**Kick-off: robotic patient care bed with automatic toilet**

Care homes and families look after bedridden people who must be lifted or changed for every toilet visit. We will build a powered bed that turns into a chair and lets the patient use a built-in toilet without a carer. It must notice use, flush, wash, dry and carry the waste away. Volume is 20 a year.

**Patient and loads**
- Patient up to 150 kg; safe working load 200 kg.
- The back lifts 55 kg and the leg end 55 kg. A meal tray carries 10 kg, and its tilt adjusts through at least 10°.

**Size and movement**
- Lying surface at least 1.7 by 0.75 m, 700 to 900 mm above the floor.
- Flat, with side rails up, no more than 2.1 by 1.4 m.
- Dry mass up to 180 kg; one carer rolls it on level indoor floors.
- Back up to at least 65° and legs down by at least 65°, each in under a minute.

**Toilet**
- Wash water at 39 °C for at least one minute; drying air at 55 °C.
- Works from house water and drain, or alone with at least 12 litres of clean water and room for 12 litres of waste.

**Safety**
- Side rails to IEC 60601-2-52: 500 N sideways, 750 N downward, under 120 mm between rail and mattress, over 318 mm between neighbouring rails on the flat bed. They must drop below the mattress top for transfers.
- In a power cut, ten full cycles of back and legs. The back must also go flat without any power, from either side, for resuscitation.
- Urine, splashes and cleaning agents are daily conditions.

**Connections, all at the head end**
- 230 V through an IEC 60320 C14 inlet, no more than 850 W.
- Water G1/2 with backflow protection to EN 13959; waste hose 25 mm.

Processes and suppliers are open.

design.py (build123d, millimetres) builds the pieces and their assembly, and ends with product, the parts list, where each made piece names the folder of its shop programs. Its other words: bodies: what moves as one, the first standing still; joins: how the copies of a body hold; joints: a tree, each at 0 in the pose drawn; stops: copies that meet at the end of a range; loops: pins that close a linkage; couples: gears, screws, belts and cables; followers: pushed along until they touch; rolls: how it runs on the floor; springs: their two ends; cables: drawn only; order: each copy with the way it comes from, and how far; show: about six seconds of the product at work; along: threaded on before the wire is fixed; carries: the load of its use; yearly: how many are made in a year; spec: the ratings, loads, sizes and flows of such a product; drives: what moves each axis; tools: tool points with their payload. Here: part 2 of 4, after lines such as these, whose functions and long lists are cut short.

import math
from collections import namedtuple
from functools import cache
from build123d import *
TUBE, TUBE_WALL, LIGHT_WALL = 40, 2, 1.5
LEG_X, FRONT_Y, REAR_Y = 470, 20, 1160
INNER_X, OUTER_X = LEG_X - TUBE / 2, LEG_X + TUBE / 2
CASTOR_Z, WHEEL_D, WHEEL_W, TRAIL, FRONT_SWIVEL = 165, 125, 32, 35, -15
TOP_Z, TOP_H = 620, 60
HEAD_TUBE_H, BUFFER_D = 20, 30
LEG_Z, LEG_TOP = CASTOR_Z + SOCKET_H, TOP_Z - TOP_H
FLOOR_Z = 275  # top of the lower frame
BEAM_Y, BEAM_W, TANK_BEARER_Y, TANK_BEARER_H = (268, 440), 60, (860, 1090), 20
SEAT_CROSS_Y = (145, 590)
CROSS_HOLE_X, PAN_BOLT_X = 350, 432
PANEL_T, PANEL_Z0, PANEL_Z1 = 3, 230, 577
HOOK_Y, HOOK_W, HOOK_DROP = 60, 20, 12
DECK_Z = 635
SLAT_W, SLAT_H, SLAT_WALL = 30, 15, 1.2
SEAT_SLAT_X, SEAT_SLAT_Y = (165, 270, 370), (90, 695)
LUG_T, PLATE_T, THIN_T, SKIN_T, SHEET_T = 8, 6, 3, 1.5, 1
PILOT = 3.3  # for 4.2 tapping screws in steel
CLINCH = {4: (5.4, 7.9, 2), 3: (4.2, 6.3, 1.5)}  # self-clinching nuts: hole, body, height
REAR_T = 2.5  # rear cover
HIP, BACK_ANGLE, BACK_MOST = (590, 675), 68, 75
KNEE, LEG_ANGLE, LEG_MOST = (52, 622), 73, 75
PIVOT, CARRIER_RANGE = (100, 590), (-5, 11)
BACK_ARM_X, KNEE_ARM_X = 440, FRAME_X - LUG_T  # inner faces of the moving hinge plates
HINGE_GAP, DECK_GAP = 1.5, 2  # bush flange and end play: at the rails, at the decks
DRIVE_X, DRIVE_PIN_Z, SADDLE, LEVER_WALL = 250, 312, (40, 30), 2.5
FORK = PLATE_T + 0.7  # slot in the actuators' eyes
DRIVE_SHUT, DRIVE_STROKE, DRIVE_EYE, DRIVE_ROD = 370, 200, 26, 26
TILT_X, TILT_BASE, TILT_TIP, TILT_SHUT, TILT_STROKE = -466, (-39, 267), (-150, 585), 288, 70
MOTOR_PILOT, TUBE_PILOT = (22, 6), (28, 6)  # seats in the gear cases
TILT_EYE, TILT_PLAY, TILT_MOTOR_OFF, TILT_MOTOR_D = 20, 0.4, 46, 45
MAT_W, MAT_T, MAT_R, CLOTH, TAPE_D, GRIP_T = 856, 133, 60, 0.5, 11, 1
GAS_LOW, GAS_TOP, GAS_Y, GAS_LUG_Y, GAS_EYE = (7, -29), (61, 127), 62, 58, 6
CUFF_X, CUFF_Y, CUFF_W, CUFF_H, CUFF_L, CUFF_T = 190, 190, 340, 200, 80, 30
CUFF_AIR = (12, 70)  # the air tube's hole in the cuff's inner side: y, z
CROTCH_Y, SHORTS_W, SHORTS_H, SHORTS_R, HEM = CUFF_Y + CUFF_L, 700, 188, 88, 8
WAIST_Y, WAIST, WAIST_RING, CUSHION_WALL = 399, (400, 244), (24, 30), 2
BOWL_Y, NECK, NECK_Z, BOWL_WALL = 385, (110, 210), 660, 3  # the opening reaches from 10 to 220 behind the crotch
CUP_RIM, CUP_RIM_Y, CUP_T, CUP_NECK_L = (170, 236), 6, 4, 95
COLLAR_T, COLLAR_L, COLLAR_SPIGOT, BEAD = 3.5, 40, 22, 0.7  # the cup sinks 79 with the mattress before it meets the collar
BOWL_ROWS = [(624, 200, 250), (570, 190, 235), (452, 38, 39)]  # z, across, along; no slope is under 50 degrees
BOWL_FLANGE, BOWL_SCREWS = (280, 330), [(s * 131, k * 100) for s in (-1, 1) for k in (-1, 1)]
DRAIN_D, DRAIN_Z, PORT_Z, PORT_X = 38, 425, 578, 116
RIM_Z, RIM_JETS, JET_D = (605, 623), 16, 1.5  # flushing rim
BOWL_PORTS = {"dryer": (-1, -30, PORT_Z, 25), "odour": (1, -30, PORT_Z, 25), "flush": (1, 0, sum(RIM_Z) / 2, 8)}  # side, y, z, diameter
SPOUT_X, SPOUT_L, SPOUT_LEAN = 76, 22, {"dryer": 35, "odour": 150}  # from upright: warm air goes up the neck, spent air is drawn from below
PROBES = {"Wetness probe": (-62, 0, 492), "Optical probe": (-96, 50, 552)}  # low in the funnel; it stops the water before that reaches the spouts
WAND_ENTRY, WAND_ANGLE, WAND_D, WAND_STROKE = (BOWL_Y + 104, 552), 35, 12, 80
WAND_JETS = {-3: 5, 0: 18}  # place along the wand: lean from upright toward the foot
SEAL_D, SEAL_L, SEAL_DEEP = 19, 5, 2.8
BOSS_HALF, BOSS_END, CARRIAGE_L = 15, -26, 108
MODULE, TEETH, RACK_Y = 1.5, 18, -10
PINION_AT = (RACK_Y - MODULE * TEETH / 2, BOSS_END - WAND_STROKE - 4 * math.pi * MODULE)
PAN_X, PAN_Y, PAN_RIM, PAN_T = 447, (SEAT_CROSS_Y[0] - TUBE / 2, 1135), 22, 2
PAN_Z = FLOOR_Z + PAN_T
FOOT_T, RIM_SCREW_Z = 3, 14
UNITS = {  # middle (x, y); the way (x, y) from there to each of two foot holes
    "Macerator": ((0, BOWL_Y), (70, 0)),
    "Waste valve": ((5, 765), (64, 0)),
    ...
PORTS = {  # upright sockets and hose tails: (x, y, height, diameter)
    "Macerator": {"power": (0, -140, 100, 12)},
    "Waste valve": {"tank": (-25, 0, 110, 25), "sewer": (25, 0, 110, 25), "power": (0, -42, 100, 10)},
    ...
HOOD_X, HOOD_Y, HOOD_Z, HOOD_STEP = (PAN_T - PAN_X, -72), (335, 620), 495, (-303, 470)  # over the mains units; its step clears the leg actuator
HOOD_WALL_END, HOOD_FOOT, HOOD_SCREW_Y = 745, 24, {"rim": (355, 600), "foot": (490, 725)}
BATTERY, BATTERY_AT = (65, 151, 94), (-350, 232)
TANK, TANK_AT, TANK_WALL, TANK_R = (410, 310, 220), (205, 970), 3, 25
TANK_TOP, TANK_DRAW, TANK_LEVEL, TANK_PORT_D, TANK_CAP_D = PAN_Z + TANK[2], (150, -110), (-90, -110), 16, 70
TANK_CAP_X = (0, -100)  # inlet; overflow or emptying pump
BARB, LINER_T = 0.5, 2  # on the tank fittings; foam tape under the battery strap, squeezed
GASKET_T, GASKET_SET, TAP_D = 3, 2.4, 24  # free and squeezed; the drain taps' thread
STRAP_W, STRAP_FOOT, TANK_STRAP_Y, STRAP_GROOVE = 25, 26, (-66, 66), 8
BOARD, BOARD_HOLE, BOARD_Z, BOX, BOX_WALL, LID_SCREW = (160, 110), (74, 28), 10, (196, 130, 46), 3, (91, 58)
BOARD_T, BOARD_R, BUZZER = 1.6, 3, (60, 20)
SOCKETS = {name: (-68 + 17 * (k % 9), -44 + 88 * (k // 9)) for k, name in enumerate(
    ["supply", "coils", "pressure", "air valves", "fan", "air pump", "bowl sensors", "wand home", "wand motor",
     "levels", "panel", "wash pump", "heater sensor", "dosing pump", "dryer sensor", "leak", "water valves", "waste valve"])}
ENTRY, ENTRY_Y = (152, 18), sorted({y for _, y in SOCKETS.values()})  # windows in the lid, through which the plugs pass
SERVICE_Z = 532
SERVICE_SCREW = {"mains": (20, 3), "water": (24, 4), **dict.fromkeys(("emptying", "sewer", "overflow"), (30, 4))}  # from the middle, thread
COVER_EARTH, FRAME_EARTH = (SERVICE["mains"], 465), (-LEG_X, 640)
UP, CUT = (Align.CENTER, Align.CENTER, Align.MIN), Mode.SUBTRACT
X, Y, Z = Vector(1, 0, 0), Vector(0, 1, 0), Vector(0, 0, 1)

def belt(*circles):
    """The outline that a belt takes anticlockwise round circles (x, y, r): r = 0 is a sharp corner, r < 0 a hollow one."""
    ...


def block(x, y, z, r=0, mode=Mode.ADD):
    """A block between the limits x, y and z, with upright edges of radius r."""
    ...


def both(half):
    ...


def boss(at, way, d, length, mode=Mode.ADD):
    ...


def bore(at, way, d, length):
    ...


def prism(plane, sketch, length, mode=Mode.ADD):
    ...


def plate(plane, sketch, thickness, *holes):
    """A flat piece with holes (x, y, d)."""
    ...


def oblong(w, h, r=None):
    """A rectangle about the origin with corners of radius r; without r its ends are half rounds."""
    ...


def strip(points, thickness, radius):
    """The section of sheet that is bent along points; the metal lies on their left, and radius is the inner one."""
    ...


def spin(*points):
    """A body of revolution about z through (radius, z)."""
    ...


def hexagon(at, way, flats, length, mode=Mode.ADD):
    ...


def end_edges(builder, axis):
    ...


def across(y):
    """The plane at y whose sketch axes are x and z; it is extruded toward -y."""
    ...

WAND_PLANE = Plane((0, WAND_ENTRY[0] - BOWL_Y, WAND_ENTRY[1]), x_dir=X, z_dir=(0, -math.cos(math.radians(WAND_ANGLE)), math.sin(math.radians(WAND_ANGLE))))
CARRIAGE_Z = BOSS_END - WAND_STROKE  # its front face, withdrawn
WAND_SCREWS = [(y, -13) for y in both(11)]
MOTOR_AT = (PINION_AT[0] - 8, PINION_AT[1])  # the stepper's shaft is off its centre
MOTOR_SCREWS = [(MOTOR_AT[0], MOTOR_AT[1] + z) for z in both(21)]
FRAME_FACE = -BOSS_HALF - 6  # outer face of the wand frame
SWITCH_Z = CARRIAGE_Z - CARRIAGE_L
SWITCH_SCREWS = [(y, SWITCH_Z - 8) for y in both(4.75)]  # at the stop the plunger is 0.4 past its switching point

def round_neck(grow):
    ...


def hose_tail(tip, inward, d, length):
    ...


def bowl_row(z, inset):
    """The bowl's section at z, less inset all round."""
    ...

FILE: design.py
def spouts(grow, mode):
    """The elbows inside the two air ports, which stand under the bowl's roof."""
    for name, lean in SPOUT_LEAN.items():
        side, y, z, d = BOWL_PORTS[name]
        knee = Vector(side * SPOUT_X, y, z)
        boss(knee, side * X, d + grow, (PORT_X if mode == CUT else BOWL_ROWS[1][1] / 2) - SPOUT_X, mode)
        boss(knee, Z.rotate(Axis.Y, -side * lean), d + grow - 0.4, SPOUT_L, mode)
        with Locations(knee):
            Sphere((d + grow + 0.6) / 2, mode=mode)


@cache
def make_bowl():
    top, seat = BOWL_ROWS[0][0], TOP_Z + THIN_T
    rim = [oblong(*[size - 2 * inset for size in BOWL_ROWS[0][1:]]) for inset in (6, 10, 14, 17)]  # channel's outside, jets, channel's inside, throat
    with BuildPart() as bowl:
        loft([bowl_row(z, 0) for z, _, _ in BOWL_ROWS], ruled=True)
        prism(Plane.XY.offset(seat), oblong(*BOWL_FLANGE, 20), 4)
        prism(Plane.XY.offset(seat + 4), oblong(240, 300, 60), 7)  # a lip catches what seeps down beside the collar
        prism(Plane.XY.offset(seat + 4), oblong(234, 294, 57), 7, CUT)
        prism(Plane.XY.offset(seat), round_neck(COLLAR_T + 0.2 + BOWL_WALL), NECK_Z - seat)
        boss((0, 0, DRAIN_Z), Z, DRAIN_D - 0.2, BOWL_ROWS[-1][0] + 2 - DRAIN_Z)  # 38 mm waste spigot
        prism(WAND_PLANE.offset(BOSS_END), oblong(2 * BOSS_HALF, 34, 2), 44)
        for side, y, z, d in BOWL_PORTS.values():
            hose_tail((side * PORT_X, y, z), -side * X, d, 28)
        for at in PROBES.values():
            boss(at, X, 18, 36)
        loft([bowl_row(z, 4) for z in (RIM_Z[0], BOWL_ROWS[1][0], BOWL_ROWS[2][0] + 2)], ruled=True, mode=CUT)
        prism(Plane.XY.offset(RIM_Z[0]), rim[3], RIM_Z[1] - RIM_Z[0], CUT)
        prism(Plane.XY.offset(RIM_Z[0] + BOWL_WALL), rim[0] - rim[2], RIM_Z[1] - RIM_Z[0] - 2 * BOWL_WALL, CUT)
        for k in range(RIM_JETS):  # they aim along the wall, so that the flush swirls
            at, along = rim[1].wire() @ ((k + 0.5) / RIM_JETS), rim[1].wire() % ((k + 0.5) / RIM_JETS)
            bore(at + Z * (RIM_Z[0] + BOWL_WALL + 1), along - Z, JET_D, 7.5)
        side, y, z, d = BOWL_PORTS["flush"]
        bore((side * PORT_X, y, z), -side * X, d - 3, PORT_X + 10 - BOWL_ROWS[0][1] / 2)
        spouts(2, Mode.ADD)
        spouts(-4, CUT)
        bore((-SPOUT_X, BOWL_PORTS["dryer"][1], PORT_Z), -Z, 4, 18)  # splash runs back out of the dryer's spout
        prism(Plane.XY.offset(top - 2), round_neck(COLLAR_T - BEAD), 50, CUT)
        for z, height in ((top - 2, NECK_Z - top - 13), (NECK_Z - 12, 12)):  # between the two a bead grips the collar
            prism(Plane.XY.offset(z), round_neck(COLLAR_T + 0.2), height, CUT)
        bore((0, 0, DRAIN_Z), Z, DRAIN_D - 2 * BOWL_WALL, 35)
        for at in PROBES.values():
            bore(at, X, 12.3, 40)
        mouth = WAND_PLANE.offset(BOSS_END)
        bore(mouth.origin, mouth.z_dir, WAND_D + 0.6, 60)
        bore(mouth.origin, mouth.z_dir, SEAL_D, SEAL_DEEP + SEAL_L + 0.3)
        bore(mouth.origin, mouth.z_dir, WASHER[WAND_D][1] + 0.3, SEAL_DEEP)  # a washer shuts the rod seal in
        for y, z in WAND_SCREWS:
            bore(WAND_PLANE.from_local_coords((-BOSS_HALF, y, z)), X, 2.8, 13)
        for x, y in BOWL_SCREWS:
            bore((x, y, seat), Z, 4.8, 4)
        for x in both(72):
            bore((x, 20, seat), Z, 6, 4)  # from inside the lip into the bowl
    return bowl.part


WAND_END, WAND_BORE = 15, 9
JET_WAYS = {z: Y.rotate(Axis.X, WAND_ANGLE + lean) for z, lean in WAND_JETS.items()}


@cache
def make_wand():
    with BuildPart() as wand:
        tail = CARRIAGE_Z - 14
        spin((WAND_BORE / 2, tail), (WAND_D / 2, tail), (WAND_D / 2, WAND_END), (WAND_BORE / 2, WAND_END))
        for z, way in JET_WAYS.items():
            bore((0, 0, z), way, JET_D, WAND_D)
    return wand.part


@cache
def make_wand_tip():
    with BuildPart() as tip:
        r = WAND_BORE / 2 - 0.05
        spin((0, -4), (r - 0.5, -4), (r, -3.5), (r, 0), (WAND_D / 2, 0), (WAND_D / 2, 3), (0, 3))
    return tip.part


@cache
def make_wand_carriage():
    pitch, flank = math.pi * MODULE, math.tan(math.radians(20))
    with BuildPart() as carriage:
        block(both(9), (RACK_Y - MODULE, 9), (CARRIAGE_Z, SWITCH_Z))
        for k in range(-3, 20):
            z, wide = PINION_AT[1] - k * pitch, pitch / 4 + 0.2
            gap = belt((RACK_Y - 2, z + wide + 2 * flank, 0), (RACK_Y - 2, z - wide - 2 * flank, 0), (RACK_Y + 2, z - wide + 2 * flank, 0), (RACK_Y + 2, z + wide - 2 * flank, 0))
            prism(Plane.YZ.offset(-9), gap, 18, CUT)
        block((-9, -BOSS_HALF + 0.4), (0, 9), (CARRIAGE_Z, SWITCH_Z))  # tongue in the frame's groove
        hose_tail((25, 0, CARRIAGE_Z - 20), -X, 8, 16)
        bore((0, 0, CARRIAGE_Z), -Z, WAND_D + 0.2, 14)
        with Locations((0, 0, CARRIAGE_Z - 0.5)):
            Cone(WAND_D / 2, WAND_D / 2 + 1, 1, mode=CUT)  # lead-in
        bore((0, 0, CARRIAGE_Z), -Z, 6, 24)
        bore((0, 0, CARRIAGE_Z - 20), X, 4.5, 25)
    return carriage.part


@cache
def make_wand_frame():
    with BuildPart() as frame:
        end = SWITCH_Z - 22
        side = belt((14, -6, 3), (-14, -6, 3), (-38, MOTOR_AT[1] + 24, 6), (-38, MOTOR_AT[1] - 24, 6), (-14, end + 3, 3), (14, end + 3, 3))
        plate(Plane.YZ.offset(FRAME_FACE), side, -BOSS_HALF - FRAME_FACE, *[(y, z, 4) for y, z in WAND_SCREWS], (*PINION_AT, 10))
        for y, z in SWITCH_SCREWS:  # slots, by which the switch is set
            prism(Plane.YZ.offset(FRAME_FACE), Pos(y, z) * oblong(2.3, 4.3), -BOSS_HALF - FRAME_FACE, CUT)
        for y, z in MOTOR_SCREWS:
            boss((FRAME_FACE, y, z), X, 8, 13)
            bore((FRAME_FACE, y, z), X, 2.8, 13)
        block((-BOSS_HALF, 13), (9.4, 13.4), (BOSS_END - 1, SWITCH_Z))  # roof of the guide
        block((0, 13), (2, 13.4), (SWITCH_Z, SWITCH_Z - 4))  # stop
        block((9.4, 13), (5.5, 9.4), (BOSS_END - 1, SWITCH_Z))
        block((-BOSS_HALF, -9.6), (-4, -0.4), (BOSS_END - 1, SWITCH_Z))
    return frame.part


@cache
def make_wand_pinion():
    pitch_r, alpha = MODULE * TEETH / 2, math.radians(20)
    base_r, root_r, tip_r = pitch_r * math.cos(alpha), pitch_r - 1.25 * MODULE, pitch_r + MODULE

    def flank(r, tooth, side):
        a = math.acos(min(base_r / r, 1))
        turn = math.tau * tooth / TEETH + side * ((math.pi * MODULE / 4 - 0.05) / pitch_r + math.tan(alpha) - alpha - math.tan(a) + a)
        return r * math.cos(turn), r * math.sin(turn)

    with BuildPart() as pinion:
        with BuildSketch(Plane.YZ.offset(-8)):
            with BuildLine():
                for k in range(TEETH):
                    for side in (-1, 1):
                        Line(flank(root_r, k, side), flank(base_r, k, side))
                        ThreePointArc(*[flank(r, k, side) for r in (base_r, pitch_r + 0.3, tip_r)])
                    Line(flank(tip_r, k, -1), flank(tip_r, k, 1))
                    Line(flank(root_r, k, 1), flank(root_r, k + 1, -1))
            make_face()
        extrude(amount=12, dir=X)
        prism(Plane.YZ.offset(-8), shaft_flats(0.1), 12, CUT)
    return pinion.part


def shaft_flats(play=0):
    with BuildSketch(mode=Mode.PRIVATE) as sketch:
        Circle(2.5 + play)
        Rectangle(3 + 2 * play, 6, mode=Mode.INTERSECT)
    return sketch.sketch


@cache
def make_collar():  # each joint laps downward: cup in collar, collar in bowl
    with BuildPart() as collar:
        prism(Plane.XY.offset(-COLLAR_SPIGOT), round_neck(COLLAR_T), COLLAR_SPIGOT + COLLAR_L)
        prism(Plane.XY, round_neck(COLLAR_T + BOWL_WALL), 4)
        prism(Plane.XY.offset(-COLLAR_SPIGOT), round_neck(0.8), COLLAR_SPIGOT + COLLAR_L - 3, CUT)
        prism(Plane.XY, round_neck(-0.6), COLLAR_L, CUT)  # wiper lip
    return collar.part


@cache
def make_worn_cup():  # soft silicone, 30 Shore A, with nothing standing proud
    with BuildPart() as cup:
        prism(Plane.XY, Pos(0, CUP_RIM_Y) * oblong(*CUP_RIM), CUP_T)
        prism(Plane.XY.offset(-CUP_NECK_L), round_neck(0), CUP_NECK_L)
        prism(Plane.XY.offset(-CUP_NECK_L), round_neck(-BOWL_WALL), CUP_NECK_L + CUP_T, CUT)
        fillet(cup.edges().group_by(Axis.Z)[-1], 3)
    return cup.part


def shorts_section(inset):
    return Pos(0, SHORTS_H / 2) * oblong(SHORTS_W - 2 * inset, SHORTS_H - 2 * inset, SHORTS_R - inset)


def shorts_body(inset, past=0):
    """The hips of a seated patient, less inset all round; waist, outlet and front run on by past."""
    half, r = (WAIST[0] - WAIST[1]) / 2, WAIST[1] / 2 + 2 * CLOTH - inset
    side = [(SHORTS_W / 2 - 20, CROTCH_Y - 40, 60 - inset), (half, WAIST_Y, r)]
    with BuildPart(mode=Mode.PRIVATE) as body:
        prism(Plane.XY.offset(inset), belt(*side, *[(-x, y, r) for x, y, r in side[::-1]]), SHORTS_H - 2 * inset)
        fillet(end_edges(body, Axis.Z), 10 - inset)
        prism(across(HIP[0]), shorts_section(inset), HIP[0] - CROTCH_Y - CLOTH + past, Mode.INTERSECT)
        prism(Plane((0, WAIST_Y, SHORTS_H / 2)), oblong(*[size - 1.5 * WAIST_RING[0] - 2 * inset for size in WAIST]), SHORTS_H / 2 + HEM + past)
        prism(Plane((0, BOWL_Y, -HEM - past)), round_neck(CLOTH + 0.2 - inset), SHORTS_H / 2 + past)
    return body.part


def shorts_half(keep):  # waterproof stretch cloth, which keeps urine and wash water in; each half is one skin
    with BuildPart() as half:
        add(shorts_body(0))
        add(shorts_body(CLOTH, 1), mode=CUT)
        split(bisect_by=Plane.XY.offset(SHORTS_H / 2), keep=keep)
    return half.part


@cache
def make_shorts_top():
    return shorts_half(Keep.TOP)


@cache
def make_shorts_seat():
    return shorts_half(Keep.BOTTOM)


WAIST_AIR_Z = SHORTS_H - CLOTH - WAIST_RING[1] / 2


@cache
def make_shorts_front():
    with BuildPart() as front:
        plate(across(CROTCH_Y + CLOTH), shorts_section(0), CLOTH, (0, WAIST_AIR_Z, 6))
        for x in both(CUFF_X):
            prism(across(CROTCH_Y + CLOTH), Pos(x, CUFF_H / 2) * oblong(CUFF_W - 2 * CUFF_T, CUFF_H - 2 * CUFF_T, 95 - CUFF_T), CLOTH, CUT)
    return front.part


def cuff_body(inset):
    """An air cushion round the thigh, less inset all round."""
    with BuildPart(mode=Mode.PRIVATE) as body:
        for shrink, mode in ((inset, Mode.ADD), (CUFF_T - inset, CUT)):
            prism(across(CUFF_L / 2 - inset), Pos(0, CUFF_H / 2) * oblong(CUFF_W - 2 * shrink, CUFF_H - 2 * shrink, 95 - shrink), CUFF_L - 2 * inset, mode)
        fillet(end_edges(body, Axis.Y), 13 - inset)
    return body.part


@cache
def make_thigh_cuff():
    with BuildPart() as cuff:
        add(cuff_body(0))
        add(cuff_body(CUSHION_WALL), mode=CUT)
        bore((-CUFF_W / 2, *CUFF_AIR), X, 6, 12)
    return cuff.part


def waist_body(inset):
    with BuildPart(mode=Mode.PRIVATE) as body:
        for shrink, mode in ((inset, Mode.ADD), (WAIST_RING[0] - inset, CUT)):
            prism(Plane.XY.offset(inset - WAIST_RING[1] / 2), oblong(*[size - 2 * shrink for size in WAIST]), WAIST_RING[1] - 2 * inset, mode)
        fillet(end_edges(body, Axis.Z), 10 - inset)
    return body.part


@cache
def make_waist_cushion():
    with BuildPart() as waist:
        add(waist_body(0))
        add(waist_body(CUSHION_WALL), mode=CUT)
        bore((0, -WAIST[1] / 2, 0), Y, 6, 6)
    return waist.part


def tank_body(inset):
    w, l, h = TANK
    with BuildPart(mode=Mode.PRIVATE) as body:
        loft([Pos(0, 0, z) * oblong(w - 2 * less, l - 2 * less, 40 - less) for z, less in ((inset, inset + 3), (h / 2, inset), (h - inset, inset + 3))], ruled=True)
        fillet(end_edges(body, Axis.Z), TANK_R - inset)
        side = [(STRAP_W / 2 - 0.5, 1 - STRAP_GROOVE, 1 + inset), (STRAP_W / 2 + 6.6, -6, inset - 6), (STRAP_W / 2 + 12, 1.1, 1 + inset)]
        groove = belt(*side, *[(-y, z, r) for y, z, r in side[::-1]])
        for y in TANK_STRAP_Y:  # grooves: for the straps above, as ribs below
            for z, turn in ((h, 0), (0, 180)):
                prism(Plane.YZ.offset(-w), Pos(y, z) * Rot(0, 0, turn) * groove, 2 * w, CUT)
    return body.part


@cache
def make_tank():
    with BuildPart() as tank:
        add(tank_body(0))
        add(tank_body(TANK_WALL), mode=CUT)
        for x in TANK_CAP_X:
            bore((x, 0, TANK[2]), -Z, TANK_CAP_D, 2 * TANK_WALL)
        for x, y in (TANK_DRAW, TANK_LEVEL):
            bore((x, y, TANK[2]), -Z, TANK_PORT_D, 2 * TANK_WALL)
        bore((0, 0, 0), Z, TAP_D + 0.5, 2 * TANK_WALL)
    return tank.part


def strap(half, height):
    with BuildPart() as band:
        side = half + SKIN_T + 0.6
        line = [(-side - STRAP_FOOT, 0), (-side + SKIN_T, 0), (-side + SKIN_T, height), (side - SKIN_T, height), (side - SKIN_T, 0), (side + STRAP_FOOT, 0)]
        prism(across(STRAP_W / 2), strip(line, SKIN_T, SKIN_T), STRAP_W)
        for x in both(half + STRAP_FOOT - 8):
            bore((x, 0, 0), Z, 4.5, SKIN_T)
    return band.part


TANKS_HALF = TANK_AT[0] + TANK[0] / 2


@cache
def make_tank_strap():
    return strap(TANKS_HALF, TANK[2] - STRAP_GROOVE)


@cache
def make_battery_strap():
    return strap(BATTERY[0], BATTERY[2] + LINER_T)


@cache
def make_strap_liner():
    with BuildPart() as liner:
        block(both(BATTERY[0] - 5), both(STRAP_W / 2), (0, -3))
    return liner.part


STRAP_SCREWS = ([(x, TANK_AT[1] + y) for y in TANK_STRAP_Y for x in both(TANKS_HALF + STRAP_FOOT - 8)] +
                [(BATTERY_AT[0] + x, BATTERY_AT[1]) for x in both(BATTERY[0] + STRAP_FOOT - 8)])
PAN_BOLTS = [(x, y) for x in both(PAN_BOLT_X) for y in (BEAM_Y[0], TANK_BEARER_Y[1])]
UNIT_SCREWS = [(x + s * u, y + s * v) for (x, y), (u, v) in UNITS.values() for s in (-1, 1)]
HOOD_SCREWS = [(HOOD_X[1] + HOOD_FOOT / 2 + 2, y) for y in HOOD_SCREW_Y["foot"]]
EARTH_AT, FUSE_Z = (-262, 540), BATTERY[2] + LINER_T + SKIN_T


@cache
def make_equipment_tray():
    y0, y1 = PAN_Y
    corner = 2 * PAN_T
    with BuildPart() as pan:
        prism(across(y1 - corner - 2), strip([(-PAN_X, PAN_RIM), (-PAN_X, 0), (PAN_X, 0), (PAN_X, PAN_RIM)], PAN_T, PAN_T), y1 - y0 - 2 * corner - 4)
        prism(Plane.YZ.offset(corner + 2 - PAN_X), strip([(y0, PAN_RIM), (y0, 0), (y1, 0), (y1, PAN_RIM)], PAN_T, PAN_T), 2 * (PAN_X - corner - 2))
        for x, y in UNIT_SCREWS + STRAP_SCREWS + HOOD_SCREWS:
            bore((x, y, 0), Z, CLINCH[4][0], PAN_T)
        for y in HOOD_SCREW_Y["rim"]:
            bore((-PAN_X, y, RIM_SCREW_Z), X, 4.5, PAN_T)
        bore((*EARTH_AT, 0), Z, 4, PAN_T)
        for x in both(TANK_AT[0]):
            bore((x, TANK_AT[1], 0), Z, 50, PAN_T)  # for the drain taps
        for x, y in PAN_BOLTS:
            bore((x, y, 0), Z, 5.5, PAN_T)
        for x, y in zip((DRIVE_X, -DRIVE_X), BEAM_Y):
            prism(Plane((x, y, 0)), oblong(18, 2 * SADDLE[0] + 8, 4), PAN_T, CUT)
        for x in both(CROSS_HOLE_X):
            bore((x, y0, RIM_SCREW_Z), Y, PILOT, PAN_T)
    return pan.part


@cache
def make_splash_hood():  # a roof over the mains units, and a wall between the electrics and the wet side
    (x0, x1), (y0, y1) = HOOD_X, HOOD_Y
    line = [(x0 + SHEET_T, PAN_Z + 4), (x0 + SHEET_T, HOOD_Z), (x1, HOOD_Z), (x1, PAN_Z), (x1 + HOOD_FOOT, PAN_Z)]
    with BuildPart() as hood:
        prism(across(HOOD_WALL_END), strip(line, SHEET_T, SHEET_T), HOOD_WALL_END - y0)
        block((HOOD_STEP[0], 0), (0, HOOD_STEP[1]), (FLOOR_Z, LEG_TOP), 5, CUT)
        block((x0 - 5, x1 - 5), (y1, REAR_Y), (FLOOR_Z, LEG_TOP), mode=CUT)
        block((x0, 0), (y1, REAR_Y), (HOOD_Z - 5, LEG_TOP), mode=CUT)
        prism(Plane.YZ.offset(x0), Pos((y0 + y1) / 2, HOOD_Z - 95) * oblong(y1 - y0 - 60, 140, 15), SHEET_T, CUT)  # air for the supply, and a hand's way to its plugs
        for y in HOOD_SCREW_Y["rim"]:
            bore((x0, y, FLOOR_Z + RIM_SCREW_Z), X, CLINCH[4][0], SHEET_T)
        for x, y in HOOD_SCREWS:
            bore((x, y, PAN_Z), Z, 5, SHEET_T)
    return hood.part


def foot(name, r=9):
    """The foot by which a unit is screwed to the equipment tray."""
    u, v = UNITS[name][1]
    plate(Plane.XY, belt((-u, -v, r), (u, v, r)), FOOT_T, (-u, -v, 4.8), (u, v, 4.8))


@cache
def make_controller_box():
    w, l, h = BOX
    with BuildPart() as box:
        foot("Controller box")
        prism(Plane.XY, oblong(w, l, 7), h)
        prism(Plane.XY.offset(BOX_WALL), oblong(w - 2 * BOX_WALL, l - 2 * BOX_WALL, 4), h, CUT)
        for (u, v), top, d, pilot in ((LID_SCREW, h, 10, 2.8), (BOARD_HOLE, BOARD_Z, 7, 2.3)):
            for x in both(u):
                for y in both(v):
                    boss((x, y, 0), Z, d, top)
                    bore((x, y, top), -Z, pilot, min(top - 1.5, 14))
    return box.part


@cache
def make_controller_lid():
    with BuildPart() as lid:
        plate(Plane.XY, oblong(*BOX[:2], 7), SHEET_T, *[(x, y, 4) for x in both(LID_SCREW[0]) for y in both(LID_SCREW[1])])
        for y in ENTRY_Y:
            prism(Plane((0, y, 0)), oblong(*ENTRY, 3), SHEET_T, CUT)
        with Locations(BUZZER), GridLocations(5, 5, 3, 3):
            Hole(1.5)  # the alarm sounds through them
    return lid.part


@cache
def make_controller_board():
    with BuildPart() as board:
        plate(Plane.XY, oblong(*BOARD, BOARD_R), BOARD_T, *[(x, y, 3.2) for x in both(BOARD_HOLE[0]) for y in both(BOARD_HOLE[1])])
    return board.part


# ================================================================ bought: fasteners and bushes
@cache
def make_cap_screw(d, length):
    with BuildPart() as screw:
        head = {2: 3.8, 6: 10}[d] / 2
        spin((0, -length), (0.4 * d, -length), (d / 2, 0.1 * d - length), (d / 2, 0), (head, 0), (head, 0.9 * d), (head - 0.1 * d, d), (0, d))
        hexagon((0, 0, d), -Z, max(d - 1, 1.5), 0.55 * d, CUT)
    return screw.part


@cache
def make_button_screw(d, length):
    with BuildPart() as screw:
        head, high = {4: 7.6, 6: 10.5}[d] / 2, 0.55 * d
        spin((0, -length), (0.4 * d, -length), (d / 2, 0.1 * d - length), (d / 2, 0), (head, 0), (head, 0.15 * high), (0.8 * head, 0.62 * high), (0.45 * head, high), (0, high))
        hexagon((0, 0, high), -Z, 0.65 * d, 0.35 * d, CUT)
    return screw.part


@cache
def make_tapping_screw(d, length):
    with BuildPart() as screw:
        head, high = 0.95 * d, 0.83 * d
        spin((0, -length), (0.1 * d, -length), (d / 2, 0.8 * d - length), (d / 2, 0), (head, 0), (head, 0.58 * high), (0.67 * head, high), (0, high))
        for a, b in ((0.5 * d, 0.1 * d), (0.1 * d, 0.5 * d)):
            block(both(a), both(b), (0.5 * high, high), mode=CUT)
    return screw.part


SHOULDER = {6: (5, 0.8, 9.5, 10, 4.5), 10: (8, 1.25, 13, 16, 7), 12: (10, 1.5, 16, 18, 9), 16: (12, 1.75, 18, 24, 10)}  # ISO 7379: thread, pitch, its length, head, its height


@cache
def make_shoulder_screw(d, length):
    m, pitch, reach, head, high = SHOULDER[d]
    r, top = d / 2 - 0.02, length + high
    with BuildPart() as screw:
        spin((0, -reach), (m / 2 - 0.6, -reach), (m / 2, 0.6 - reach), (m / 2, -2 * pitch), (0.38 * m, -2 * pitch), (0.38 * m, 0), (r - 0.2, 0), (r, 0.2),
             (r, length), (head / 2, length), (head / 2, top - 0.5), (head / 2 - 0.5, top), (0, top))
        hexagon((0, 0, top), -Z, d / 2, 0.6 * high, CUT)
    return screw.part


@cache
def make_thumb_screw(length):
    with BuildPart() as screw:
        spin((0, -length), (2.4, -length), (3, 0.6 - length), (3, 0), (6, 0), (6, 10), (12, 10), (12, 14.5), (11.5, 15), (0, 15))
    return screw.part


@cache
def make_sleeve(bore_d, d, length, flange=0, flange_t=0):
    """A bush, insert, rivet nut or seal that goes down from z = 0; a flange stands on z = 0."""
    with BuildPart() as sleeve:
        lip = [(flange / 2, 0), (flange / 2, flange_t), (bore_d / 2, flange_t)] if flange else [(bore_d / 2, 0)]
        spin((bore_d / 2, -length), (d / 2 - 0.3, -length), (d / 2, 0.5 - length), (d / 2, 0), *lip)
    return sleeve.part


@cache
def make_pin(d, length):
    with BuildPart() as pin:
        spin((0, 0), (d / 2 - 0.5, 0), (d / 2, 1), (d / 2, length - 1), (d / 2 - 0.5, length), (0, length))
    return pin.part


PIN_HEAD, CLIP = {10: (18, 4), 6: (10, 2)}, {10: (8, 16, 1), 6: (5, 11, 0.7)}  # head and its height; DIN 6799: groove, outside, thickness


@cache
def make_clevis_pin(d, grip):
    (head, high), (groove, _, thick) = PIN_HEAD[d], CLIP[d]
    far = grip + thick + 0.05
    with BuildPart() as pin:
        spin((0, -far - 3), (d / 2 - 0.6, -far - 3), (d / 2, -far - 2), (d / 2, -far), (groove / 2, -far), (groove / 2, -grip), (d / 2, -grip), (d / 2, 0),
             (head / 2, 0), (head / 2, high - 0.6), (head / 2 - 0.6, high), (0, high))
    return pin.part


@cache
def make_clip(d):
    groove, outside, thick = CLIP[d]
    with BuildPart() as clip:
        spin((groove / 2, 0), (outside / 2, 0), (outside / 2, thick), (groove / 2, thick))
        block((0, outside), both(0.425 * groove), (0, thick), mode=CUT)
    return clip.part


WASHER = {12: (13, 24, 2.5), 10: (10.5, 20, 2), 6: (6.4, 12, 1.6)}  # ISO 7089


@cache
def make_washer(d):
    hole, outside, thick = WASHER[d]
    with BuildPart() as washer:
        spin((hole / 2, 0), (outside / 2, 0), (outside / 2, thick), (hole / 2, thick))
    return washer.part


@cache
def make_nut(d, flats, height):
    with BuildPart() as nut:
        hexagon((0, 0, 0), Z, flats, height)
        bore((0, 0, 0), Z, d, height)
    return nut.part


@cache
def make_clinch_nut(d):
    hole, body, height = CLINCH[d]
    with BuildPart() as nut:
        spin((d / 2, -0.9), (hole / 2, -0.9), (hole / 2, 0), (body / 2, 0), (body / 2, height), (d / 2, height))
    return nut.part


@cache
def make_stud(length, flange=0):
    with BuildPart() as stud:
        spin((0, 0), (2, 0), (2, length - 0.48), (1.55, length), (0, length))
        if flange:
            boss((0, 0, 0), Z, flange, 1)
    return stud.part


@cache
def make_inlet_screw():
    with BuildPart() as screw:
        spin((0, -8), (1.2, -8), (1.5, -7.7), (1.5, -1.86), (3.36, 0), (0, 0))
        hexagon((0, 0, 0), -Z, 2, 1.1, CUT)
    return screw.part


@cache
def make_gasket(hole, outside):
    with BuildPart() as gasket:
        spin((hole / 2, 0), (outside / 2, 0), (outside / 2, GASKET_T), (hole / 2, GASKET_T))
    return gasket.part


@cache
def make_tube_plug(w, h, wall):  # its ribs, which fold and grip as it is pushed in, aren't drawn
    with BuildPart() as plug:
        prism(Plane.XY, oblong(w, h, 2 * wall), 2.5)
        prism(Plane.XY.offset(-12), oblong(w - 2 * wall, h - 2 * wall, wall), 12)
        prism(Plane.XY.offset(-12), oblong(w - 2 * wall - 4, h - 2 * wall - 4, 1), 12, CUT)
    return plug.part


@cache
def make_rubber_pad(d, height):
    with BuildPart() as pad:
        spin((0, 0), (d / 2, 0), (d / 2 - height / 8, height), (0, height))
    return pad.part


@cache
def make_entry_strip():  # the leads are pressed in through its slits, then it is pressed into the lid
    with BuildPart() as seal:
        for z, height, grow in ((0, 3, 8), (-SHEET_T, SHEET_T, -0.2), (-SHEET_T - 1.5, 1.5, 2)):
            prism(Plane.XY.offset(z), oblong(ENTRY[0] + grow, ENTRY[1] + grow, 3 + grow / 2), height)
        for x in {x for x, _ in SOCKETS.values()}:
            bore((x, 0, 3), -Z, 5.2, 6)
            block((x - 0.1, x + 0.1), (0, ENTRY[1]), both(3), mode=CUT)
    return seal.part


# ================================================================ bought: castors, actuators, gas springs
@cache
def make_castor_stem():
    with BuildPart() as stem:
        spin((0, -22), (9, -22), (9, -7), (25, -7), (25, -1), (24, 0), (6, 0), (6, 24), (5, 25), (0, 25))
    return stem.part


@cache
def make_castor_fork(pedal):
    axle, top = WHEEL_D / 2 - CASTOR_Z, -7.1
    with BuildPart() as fork:
        prism(Plane.YZ.offset(-26), belt((-TRAIL, axle, 47), (16, -48, 12), (20, top - 14, 6), (-46, top - 14, 6), (-47, -52, 0)), 52)
        fillet(end_edges(fork, Axis.X), 4)
        boss((0, 0, top), -Z, 52, 22)
        bore((-18, -TRAIL, axle), X, WHEEL_D + 10, 36)
        block(both(18), (-70, -20), (-60, top - 16), mode=CUT)  # mouth of the hood
        boss((-20, -TRAIL, axle), X, 10, 40)
        bore((0, 0, top), -Z, 18.2, 15)
        if pedal:
            block(both(16), (-48, -85), (top - 15, top - 9), 4)
    return fork.part


@cache
def make_castor_wheel():
    with BuildPart() as wheel:
        boss((-WHEEL_W / 2, 0, 0), X, WHEEL_D, WHEEL_W)
        fillet(end_edges(wheel, Axis.X), 10)
        bore((-WHEEL_W / 2, 0, 0), X, 10.1, WHEEL_W)
        for s in (-1, 1):
            boss((s * WHEEL_W / 2, 0, 0), s * X, 24, 1.7)
            bore((s * WHEEL_W / 2, 0, 0), s * X, 10.1, 1.7)
    return wheel.part


# An actuator's rear pin is its origin and lies along y; the rod points to +z and the motor lies at -x.
@cache
def make_drive_housing():
    with BuildPart() as housing:
        prism(Plane.XY.offset(20), Pos(-23, 0) * oblong(98, 52), 45)
        fillet(end_edges(housing, Axis.Z), 3)
        prism(across(DRIVE_EYE / 2), belt((0, 0, DRIVE_EYE / 2), (14, 22, 0), (-14, 22, 0)), DRIVE_EYE)
        bore((0, -20, 0), Y, 10.2, 40)
        block(both(20), both(FORK / 2), (-20, 17), mode=CUT)
        boss((0, 0, 65), Z, 38, DRIVE_SHUT - 90)
        boss((0, 0, DRIVE_SHUT - 39), Z, 41, 14)  # cap with the wiper
        bore((0, 0, 63), Z, DRIVE_ROD + 0.2, DRIVE_SHUT)
        bore((-46, 0, 65), -Z, *MOTOR_PILOT)
        boss((-70, 0, 42), -X, 11, 12)  # cable gland
        for y in both(15):
            boss((-62, y, 42), -X, 8, 20)  # for the Bowden cables of the quick release
    return housing.part


@cache
def make_drive_motor():
    with BuildPart() as motor:
        boss((-46, 0, 65), Z, 46, 92)
        fillet(motor.edges().group_by(Axis.Z)[-1], 4)
        boss((-46, 0, 65), -Z, *MOTOR_PILOT)
    return motor.part


def push_rod(shut, d, start, pin, slot):
    with BuildPart() as rod:
        boss((0, 0, start), Z, d, shut + d / 2 - start)
        chamfer(rod.edges().group_by(Axis.Z)[-1], 3)
        bore((0, -d, shut), Y, pin, 2 * d)
        block(both(d), both(FORK / 2), (shut - slot, shut + d), mode=CUT)
    return rod.part


@cache
def make_drive_rod():
    return push_rod(DRIVE_SHUT, DRIVE_ROD, 65, 10.2, 18)


@cache
def make_tilt_gearbox():
    with BuildPart() as gearbox:
        prism(Plane.XY.offset(16), belt((0, 0, 19), (-TILT_MOTOR_OFF, 0, TILT_MOTOR_D / 2 + 1)), 28)
        fillet(gearbox.edges().group_by(Axis.Z)[0], 6)
        prism(across(TILT_EYE / 2), belt((0, 0, TILT_EYE / 2), (10, 18, 0), (-10, 18, 0)), TILT_EYE)
        bore((0, -20, 0), Y, 6.4, 40)
        bore((-TILT_MOTOR_OFF, 0, 44), -Z, *MOTOR_PILOT)
        bore((0, 0, 44), -Z, *TUBE_PILOT)
        boss((-TILT_MOTOR_OFF - 20, 0, 30), -X, 12, 14)  # cable boot
    return gearbox.part


@cache
def make_tilt_tube():
    with BuildPart() as tube:
        prism(Plane.XY.offset(44), oblong(34, 30, 4), TILT_SHUT - 72)
        prism(Plane.XY.offset(TILT_SHUT - 28), oblong(38, 34, 5), 10)  # cap with the wiper
        boss((0, 0, 44), -Z, *TUBE_PILOT)
        bore((0, 0, 44), Z, TILT_EYE + 0.2, TILT_SHUT)
    return tube.part


@cache
def make_tilt_motor():
    with BuildPart() as motor:
        boss((-TILT_MOTOR_OFF, 0, 44), Z, TILT_MOTOR_D, 118)
        boss((-TILT_MOTOR_OFF, 0, 44), -Z, *MOTOR_PILOT)
        bore((-TILT_MOTOR_OFF, 0, 162), -Z, TILT_MOTOR_D - 4, 4)
    return motor.part


@cache
def make_tilt_motor_cap():
    with BuildPart() as cap:
        boss((-TILT_MOTOR_OFF, 0, 162), Z, TILT_MOTOR_D, 5)
        chamfer(cap.edges().group_by(Axis.Z)[-1], 1.5)
        boss((-TILT_MOTOR_OFF, 0, 162), -Z, TILT_MOTOR_D - 4, 4)  # spigot in the motor's can
        boss((-TILT_MOTOR_OFF, 0, 167), Z, 14, 2)
        for x in both(15):
            boss((x - TILT_MOTOR_OFF, 0, 167), Z, 6, 1.5)
    return cap.part


@cache
def make_tilt_rod():
    return push_rod(TILT_SHUT, TILT_EYE, 46, 6.4, 14)


GAS_LENGTH = math.dist(GAS_LOW, GAS_TOP)


@cache
def make_gas_tube():
    with BuildPart() as tube:
        boss((0, 0, 11), Z, 15, 84)
        fillet(end_edges(tube, Axis.Z), 2)
        boss((0, -GAS_EYE / 2, 0), Y, 12, GAS_EYE)
        block(both(4), both(3), (0, 12))
        bore((0, -20, 0), Y, 6.1, 40)
        bore((0, 0, 16), Z, 6.2, 80)
    return tube.part


@cache
def make_gas_rod():
    with BuildPart() as rod:
        boss((0, 0, 76), Z, 6, GAS_LENGTH - 80)
        boss((0, -GAS_EYE / 2, GAS_LENGTH), Y, 12, GAS_EYE)
        bore((0, -20, GAS_LENGTH), Y, 6.1, 40)
    return rod.part


# ================================================================ bought: toilet units and electrics, all
def tails(name, start):
    for kind, (x, y, top, d) in PORTS[name].items():
        boss((x, y, start), Z, d, top - start)
        if kind in ("in", "out", "agent", "wand", "flush", "air", "vent", "tank", "sewer", "far", "near", "waist"):
            bore((x, y, start), Z, 0.7 * d, top - start)


@cache
def make_macerator():
    with BuildPart() as unit:
        foot("Macerator")
        spin((0, 0), (58, 0), (58, 85), (40, 103), (DRAIN_D / 2, 103), (DRAIN_D / 2, DRAIN_Z - 12 - PAN_Z), (0, DRAIN_Z - 12 - PAN_Z))  # 38 mm inlet
        boss((0, -40, 45), -Y, 82, 125)  # motor
        boss((0, 40, 35), Y, 25, 50)  # 25 mm outlet
        bore((0, 0, 24), Z, DRAIN_D - 6, DRAIN_Z - PAN_Z)
        bore((0, 0, 35), Y, 20, 90)
        tails("Macerator", 60)
    return unit.part


@cache
def make_drain_coupling():
    """A rubber sleeve whose two clips squeeze it onto the spigots; the gap between these takes up the weldment's errors."""
    with BuildPart() as coupling:
        boss((0, 0, -30), Z, DRAIN_D + 10, 60)
        for z in both(20):
            boss((0, 0, z - 6), Z, DRAIN_D + 12, 12)
            boss((-10, -DRAIN_D / 2 - 9, z), X, 9, 20)
        bore((0, 0, -30), Z, DRAIN_D - 1, 60)
    return coupling.part


@cache
def make_waste_valve():
    with BuildPart() as unit:
        foot("Waste valve")
        block(both(48), both(26), (0, 75), 20)
        block(both(28), (-20, -62), (55, 90), 5)  # gear motor
        boss((-5, -20, 35), -Y, 25, 50)
        tails("Waste valve", 60)
        bore((-5, -70, 35), Y, 20, 50)
    return unit.part


@cache
def make_wash_pump():
    with BuildPart() as unit:
        foot("Wash pump")
        block(both(30), (10, 60), (0, 68), 8)
        block(both(20), both(12), (0, 20))
        boss((0, 10, 38), -Y, 56, 80)
        tails("Wash pump", 40)
    return unit.part


@cache
def make_water_heater():
    with BuildPart() as unit:
        boss((0, -100, 55), Y, 100, 200)
        fillet(end_edges(unit, Axis.Y), 8)
        foot("Water heater")
        block(both(30), both(15), (0, 20))
        tails("Water heater", 60)
    return unit.part


@cache
def make_dosing_pump():
    with BuildPart() as unit:
        foot("Dosing pump")
        block(both(30), both(28), (0, 72), 8)
        tails("Dosing pump", 60)
    return unit.part


@cache
def make_bottle_holder():
    with BuildPart() as holder:
        foot("Bottle holder")
        boss((0, 0, 0), Z, 94, 30)
        bore((0, 0, FOOT_T), Z, 88, 30)
    return holder.part

@cache
def make_agent_bottle():
    with BuildPart() as bottle:
        spin((0, 0), (41, 0), (44, 3), (44, 155), (18, 180), (18, 200), (2.5, 200), (2.5, 210), (0, 210))
    return bottle.part


def valve_block(name, coils):
    with BuildPart() as unit:
        foot(name)
        block(both(20), both(60), (0, 30), 3)
        for y in coils:
            block(both(14), (y - 13, y + 13), (30, 74), 4)
        tails(name, 20)
    return unit.part


@cache
def make_water_valve_block():
    return valve_block("Water valve block", (-16, 16))


@cache
def make_air_valve_block():
    return valve_block("Air valve block", (-28, 0, 28))


def cased_unit(name, x, y, height, r=5):
    with BuildPart() as unit:
        block(both(x), both(y), (0, height), r)
        fillet(unit.edges().group_by(Axis.Z)[-1], 2)
        foot(name)
        tails(name, height - 2)
    return unit.part


@cache
def make_leak_probe():
    return cased_unit("Leak probe", 12, 15, 16)


@cache
def make_dryer():
    return cased_unit("Dryer", 60, 31, 92, 12)


@cache
def make_odour_filter():
    return cased_unit("Odour filter", 60, 31, 130, 12)


@cache
def make_air_pump():
    return cased_unit("Air pump", 21, 42, 50, 10)


@cache
def make_relay_unit():
    return cased_unit("Relay unit", 68, 37, 72)


@cache
def make_power_supply():
    return cased_unit("Power supply", 57.5, 107.5, 50, 3)


@cache
def make_actuator_box():
    return cased_unit("Actuator box", 60, 90, 70, 10)


@cache
def make_battery():
    with BuildPart() as battery:
        block(both(BATTERY[0] / 2), both(BATTERY[1] / 2), (0, BATTERY[2]), 3)
        for x in both(22):
            block((x - 2.4, x + 2.4), (57, 63), (BATTERY[2], BATTERY[2] + 6))
    return battery.part


@cache
def make_battery_fuse():
    with BuildPart() as holder:
        block(both(17), both(8), (0, 14), 2)
        for x in both(10.5):
            boss((x, 0, 14), Z, 4, 4)
    return holder.part


@cache
def make_drain_tap():
    with BuildPart() as tap:
        spin((9, -70), (12.5, -70), (12.5, -45), (16, -45), (16, -7), (20, -7), (20, -GASKET_SET), (TAP_D / 2, -GASKET_SET), (TAP_D / 2, 10), (9, 10))
        boss((0, 14, -27), Y, 9, 10)
        block(both(16), (20, 24), (-32, -22))  # handle
    return tap.part


@cache
def make_earth_tag():
    with BuildPart() as tag:
        plate(Plane.XY, belt((0, 0, 5), (0, 12, 3)), 1, (0, 0, 4.4))
        boss((0, 12, 0), Z, 5, 12)
    return tag.part


def tank_plug(d, flange):
    """It snaps under the tank's wall, and its flange squeezes a gasket."""
    r, under = d / 2 - 0.1, -TANK_WALL - 0.1
    spin((0, -12), (r - 0.5, -12), (r + 0.1 + BARB, under - 1), (r + 0.1 + BARB, under), (r, under), (r, GASKET_SET), (flange / 2, GASKET_SET), (flange / 2, 7), (0, 7))


def tank_elbow(plug, flange, tail, high, reach, dip=12):
    with BuildPart() as elbow:
        tank_plug(plug, flange)
        boss((0, 0, -dip), Z, tail + 2, dip)
        boss((0, 0, 0), Z, tail + 5, high + tail / 2 + 2)
        boss((0, 0, high), Y, tail, reach)
        bore((0, 0, -dip), Z, 0.75 * tail, dip + high + 0.4 * tail)
        bore((0, 0, high), Y, 0.7 * tail, reach)
    return elbow.part


@cache
def make_elbow_cap():
    return tank_elbow(TANK_CAP_D, TANK_CAP_D + 14, 25, SERVICE_Z - TANK_TOP, 45)


@cache
def make_float_valve():
    with BuildPart() as valve:
        add(tank_elbow(TANK_CAP_D, TANK_CAP_D + 14, 13, SERVICE_Z - TANK_TOP, 45))
        boss((0, 0, -70), Z, 45, 58)  # float
        bore((0, 0, -70), Z, 9, 58)
        block(both(14), (-7, -36), (18, 48), 3)  # solenoid
        boss((0, -36, 36), -Y, 8, 8)
    return valve.part


@cache
def make_emptying_pump():
    with BuildPart() as pump:
        add(tank_elbow(TANK_CAP_D, TANK_CAP_D + 14, 25, SERVICE_Z - TANK_TOP, 45, 110))
        boss((0, 0, 10 - TANK[2]), Z, 60, TANK[2] - 118)
        bore((0, 0, 10 - TANK[2]), Z, 18, TANK[2] - 118)
        boss((0, -26, 7), Z, 10, 8)  # cable gland
    return pump.part


@cache
def make_tank_tail(depth):
    return tank_elbow(TANK_PORT_D, TANK_PORT_D + 8, 8, 16, 25, depth)


@cache
def make_level_switch(depth):
    with BuildPart() as switch:
        spin((0, -depth), (7, -depth), (7, 25 - depth), (4, 25 - depth), (4, 12), (0, 12))
        tank_plug(TANK_PORT_D, TANK_PORT_D + 8)
    return switch.part


@cache
def make_bowl_probe():
    with BuildPart() as probe:
        spin((0, -26), (6, -26), (6, 0), (8, 0), (8, 8), (3, 8), (3, 14), (0, 14))
    return probe.part


@cache
def make_wand_stepper():
    with BuildPart() as motor:
        plate(Plane.YZ.offset(FRAME_FACE - 1), belt(*[(y, z, 3.5) for y, z in MOTOR_SCREWS]), 1, *[(y, z, 3.8) for y, z in MOTOR_SCREWS])
        boss((FRAME_FACE, *MOTOR_AT), -X, 34, 24)
        boss((FRAME_FACE, *PINION_AT), X, 9, 2)
        bore((FRAME_FACE + 2, *PINION_AT), -X, 5.1, 8)
    return motor.part


@cache
def make_wand_stepper_shaft():
    with BuildPart() as shaft:
        boss((FRAME_FACE - 6, 0, 0), X, 5, -2 - FRAME_FACE)
        prism(Plane.YZ.offset(-8), shaft_flats(), 10)
    return shaft.part


@cache
def make_home_switch():
    with BuildPart() as switch:
        plate(Plane.YZ.offset(-BOSS_HALF), Pos(0, SWITCH_Z - 5.8) * oblong(19.8, 10.2, 1), 6.4, *[(y, z, 2.35) for y, z in SWITCH_SCREWS])
        bore((3.2 - BOSS_HALF, 2.5, SWITCH_Z), -Z, 2.1, 4.2)
    return switch.part


@cache
def make_home_switch_button():
    with BuildPart() as button:
        boss((3.2 - BOSS_HALF, 2.5, SWITCH_Z), -Z, 2, 4)
    return button.part


def service_flange(name, r):
    half = SERVICE_SCREW[name][0]
    plate(Plane.XY, belt((-half, 0, 6), (0, 0, r), (half, 0, 6), (0, 0, r)), 3, (-half, 0, 4.5), (half, 0, 4.5))


@cache
def make_mains_inlet():
    with BuildPart() as inlet:
        half = SERVICE_SCREW["mains"][0]
        prism(Plane.XY, oblong(31, 51.5, 2), 3)
        plate(Plane.XY, oblong(2 * half + 10, 12), 3, (-half, 0, 3.4), (half, 0, 3.4))
        with Locations((-half, 0, 3), (half, 0, 3)):
            Cone(1.5, 3.36, 1.86, align=(Align.CENTER, Align.CENTER, Align.MAX), mode=CUT)
        block(both(13.5), both(23.5), (-32, 0), 1)
        block(both(12), (-21.5, -5.5), (-14, 3), 2, CUT)  # IEC 60320 C14
        block(both(9), (8, 20), (3, 7), 1)  # switch
    return inlet.part


@cache
def make_inlet_boot():
    with BuildPart() as boot:
        block(both(15), both(25), (-REAR_T, -40), 2.5)
        block(both(12.75), both(22.3), (-REAR_T, -38), 1, CUT)  # it is stretched over the inlet
        prism(Plane.XY.offset(-40), oblong(10, 16), 2, CUT)
    return boot.part


def service_valve(name, body, tail, thread, lever=True):
    with BuildPart() as valve:
        service_flange(name, body / 2 + 5)
        boss((0, 0, -25), Z, body, 70)
        boss((0, 0, -50), Z, tail, 25)
        boss((0, 0, 45), Z, thread, 14)
        if lever:
            boss((0, 0, 26), Y, 9, body / 2 + 12)
            block(both(5), (body / 2 + 8, body / 2 + 12), (20, 75))
        bore((0, 0, -50), Z, tail - 4, 110)
    return valve.part


@cache
def make_inlet_valve():
    return service_valve("water", 22, 13, 20.96)  # G1/2


@cache
def make_sewer_valve():
    return service_valve("sewer", 34, 25, 25)


@cache
def make_overflow_outlet():
    return service_valve("overflow", 34, 25, 25, lever=False)


@cache
def make_stop_button():
    with BuildPart() as button:
        spin((0, -47), (9, -47), (9, -14), (11, -14), (11, 0), (14.75, 0), (14.75, 11), (9, 11), (9, 20), (20, 20), (20, 32), (14, 38), (0, 39))
    return button.part


@cache
def make_release_handle():  # its pull of 20 isn't drawn
    with BuildPart() as handle:
        spin((0, -34), (4, -34), (4, -14), (11, -14), (11, 0), (14, 0), (14, 4), (5, 4), (5, 26), (0, 26))
        block(both(35), both(7), (24, 36), 6)
    return handle.part


@cache
def make_handset_socket():  # M12 connector, drawn with its angled plug
    with BuildPart() as socket:
        spin((0, -18), (5, -18), (5, -12), (8, -12), (8, 0), (10, 0), (10, 3), (7.5, 3), (7.5, 28), (0, 28))
        boss((0, 0, 20), -Y, 10, 24)
    return socket.part


AIR_TAILS = {"far": (-4, -3), "near": (4, -3), "waist": (0, 4)}


@cache
def make_air_coupling():  # drawn with its angled plug, which pulls off by hand and stays with the shorts
    with BuildPart() as coupling:
        spin((0, -20), (10, -20), (10, -14), (11, -14), (11, 0), (14, 0), (14, 4), (12, 4), (12, 34), (0, 34))
        block(both(13), (0, 16), (14, 32), 2)
        for k, (x, y) in enumerate(AIR_TAILS.values()):
            boss((x, y, -20), -Z, 6, 10)
            boss((8 * (k - 1), 16, 24), Y, 6, 10)
    return coupling.part


@cache
def make_handset():
    with BuildPart() as handset:
        block(both(30), both(80), (0, 22), 18)
        fillet(handset.edges().group_by(Axis.Z)[-1], 5)
        for x in both(13):
            for k in range(5):
                boss((x, 52 - 26 * k, 22), Z, 17, 1)
        boss((0, -78, 11), -Y, 9, 18)
        block(both(HOOK_W / 2), (HOOK_Y, HOOK_Y + 4), (0, -PANEL_T - 3.5))  # hook
        block(both(HOOK_W / 2), (HOOK_Y, HOOK_Y - HOOK_DROP), (-PANEL_T - 0.5, -PANEL_T - 3.5))
    return handset.part


# ================================================================ where each copy stands, what holds it, and in which order it goes in
places, bodies, joins, joints, loops, stops, springs, order = {}, {"chassis": []}, [], [], [], [], [], []
HERE = Location()


def facing(at, way, x=None):
    return Location(Plane(at, x_dir=x, z_dir=way))


def spot(frame, *point):
    return [round(v, 3) for v in (frame * Pos(*point)).position]


def heading(frame, way):
    return [round(v, 5) for v in (frame * Pos(*way)).position - frame.position]


class Stage:
    """A run of assembly steps; places and directions are given in its frame, and new copies belong to its body."""

    def __init__(self, body="chassis", frame=HERE, steps=None):
        self.body, self.frame, self.steps = body, frame, [] if steps is None else steps

    def on(self, body, frame=None):
        return Stage(body, frame or self.frame, self.steps)

    def copy(self, piece, place=HERE):
        places.setdefault(piece, []).append(self.frame * place)
        bodies.setdefault(self.body, []).append(f"{piece}-{len(places[piece])}")
        return bodies[self.body][-1]

    def step(self, copies, way, travel, **more):
        """way is where the copies come from, or a list of moves from their place outward."""
        move = {"path": [heading(self.frame, w) for w in way]} if isinstance(way, list) else {"from": heading(self.frame, way), "travel": travel}
        self.steps.append({"put": copies, **(move if self.steps else {}), **more})

    def put(self, piece, place=HERE, way=Z, travel=60, **joined):
        name = self.copy(piece, place)
        self.step([name], way, travel)
        for kind, others in joined.items():
            joins.extend([name, other, kind] for other in ([others] if isinstance(others, str) else others))
        return name

    def screws(self, piece, points, way, travel=40, x=None, **joined):
        names = [self.copy(piece, facing(p, way, x)) for p in points]
        self.step(names, way, travel)
        joins.extend([name, other, kind] for kind, other in joined.items() for name in names)
        return names

    def fit(self, name, group, way=Z, travel=100):
        self.steps.append({"group": name, "steps": group.steps})
        self.step(["@" + name], way, travel)
        if all("group" in s for s in self.steps[:-1]):
            self.steps[-1] = {"put": ["@" + name]}

    def hinge(self, name, on, moves, at, axis, kind="hinge", **more):
        joints.append({"name": name, "type": kind, "on": on, "moves": moves, "at": spot(self.frame, *at), "axis": heading(self.frame, axis), **more})


def weld_chassis():  # MIG in a jig, then powder-coated
    jig = Stage()
    crosses = []
    for s in (-1, 1):
        x, out = s * LEG_X, s * X
        lower = jig.put("Lower rail", Pos(x, FRONT_Y + TUBE / 2, FLOOR_Z - TUBE / 2), out, weld=crosses[:4])
        legs = [jig.put("Leg", Pos(x, y, LEG_Z), out, weld=lower) for y in (FRONT_Y, REAR_Y)]
        rear = jig.put("Rear rail", Pos(x, 0, LEG_TOP - TUBE / 2), out, weld=legs[1])
        top = jig.put("Top rail", Pos(x, 0, TOP_Z - TOP_H / 2), out, weld=[legs[0], rear, *crosses[4:]])
        jig.put("Pivot housing", facing((s * INNER_X, *PIVOT), out), out, weld=top)
        for y, leg in zip((FRONT_Y, REAR_Y), legs):
            jig.put("Castor socket", Pos(x, y, CASTOR_Z), -Z, weld=leg)
        jig.put("Hip lug", Pos(s * (BACK_ARM_X + LUG_T * 1.5 + DECK_GAP) - LUG_T / 2, *HIP), weld=top)
        if s < 0:
            for k in (-1, 1):
                jig.put("Tilt bracket", Pos(TILT_X + k * (TILT_EYE + TILT_PLAY + THIN_T) / 2, *TILT_BASE), -Y, weld=legs[0])
            crosses = [jig.put("Drive beam", Pos(0, y, FLOOR_Z - TUBE / 2), X, weld=lower) for y in BEAM_Y]
            crosses += [jig.put("Tank bearer", Pos(0, y, FLOOR_Z - TANK_BEARER_H / 2), X, weld=lower) for y in TANK_BEARER_Y]
            crosses += [jig.put("Cross tube", Pos(0, y, TOP_Z - TUBE / 2) * Rot(turn, 0, 0), X, weld=top) for y, turn in zip(SEAT_CROSS_Y, (90, -90))]
            jig.put("Weld stud", Pos(*FRAME_EARTH, FLOOR_Z), weld=lower)  # masked from the coat
    jig.put("Head tube", Pos(0, REAR_Y, LEG_TOP + HEAD_TUBE_H / 2) * Rot(-90, 0, 0), weld=["Leg-2", "Leg-4"])
    for x, k in ((DRIVE_X, 0), (-DRIVE_X, 1)):
        jig.put("Drive tab", Pos(x, BEAM_Y[k], DRIVE_PIN_Z), weld=crosses[k])
    for s in (-1, 1):
        jig.put("Knee lug", Pos(s * (KNEE_ARM_X - DECK_GAP - LUG_T / 2) - LUG_T / 2, *KNEE), weld=crosses[4])
    jig.put("Seat plate", Pos(0, BOWL_Y, TOP_Z), weld=crosses[4:6])
    for x in SEAT_SLAT_X:
        for s in (-1, 1):
            jig.put("Seat slat", Pos(s * x, 0, DECK_Z - SLAT_H / 2), weld=crosses[4:6])
    return jig


def fit_castors():
    for k, (x, y) in enumerate((x, y) for y in (FRONT_Y, REAR_Y) for x in both(LEG_X)):
        at, name = Pos(x, y, CASTOR_Z) * Rot(0, 0, FRONT_SWIVEL * (k < 2)), ("near ", "far ")[k % 2] + ("front", "rear")[k // 2]
        axle = at * Pos(0, -TRAIL, WHEEL_D / 2 - CASTOR_Z)
        kind = ("Castor", "Brake castor")[k // 2]
        parts = [shop.copy(kind + " stem", at), shop.on(name + " fork").copy(kind + " fork", at), shop.on(name + " wheel").copy(kind + " wheel", axle)]
        shop.step(parts, -Z, 40)
        shop.hinge(name + " swivel", "chassis", name + " fork", (x, y, CASTOR_Z - 14), Z)
        shop.on("chassis", axle).hinge(name + " wheel", name + " fork", name + " wheel", (0, 0, 0), X)
        wheels.append([name + " wheel", parts[2]])


def fit_earth(stage, place):
    """A tag on an earth stud, which holds nothing else; the metal under it is masked from the coat."""
    stud = stage.on("chassis", stage.frame * place)
    stud.put("Earth tag", travel=20)
    stud.put("Earth nut", Pos(0, 0, 1), travel=20)
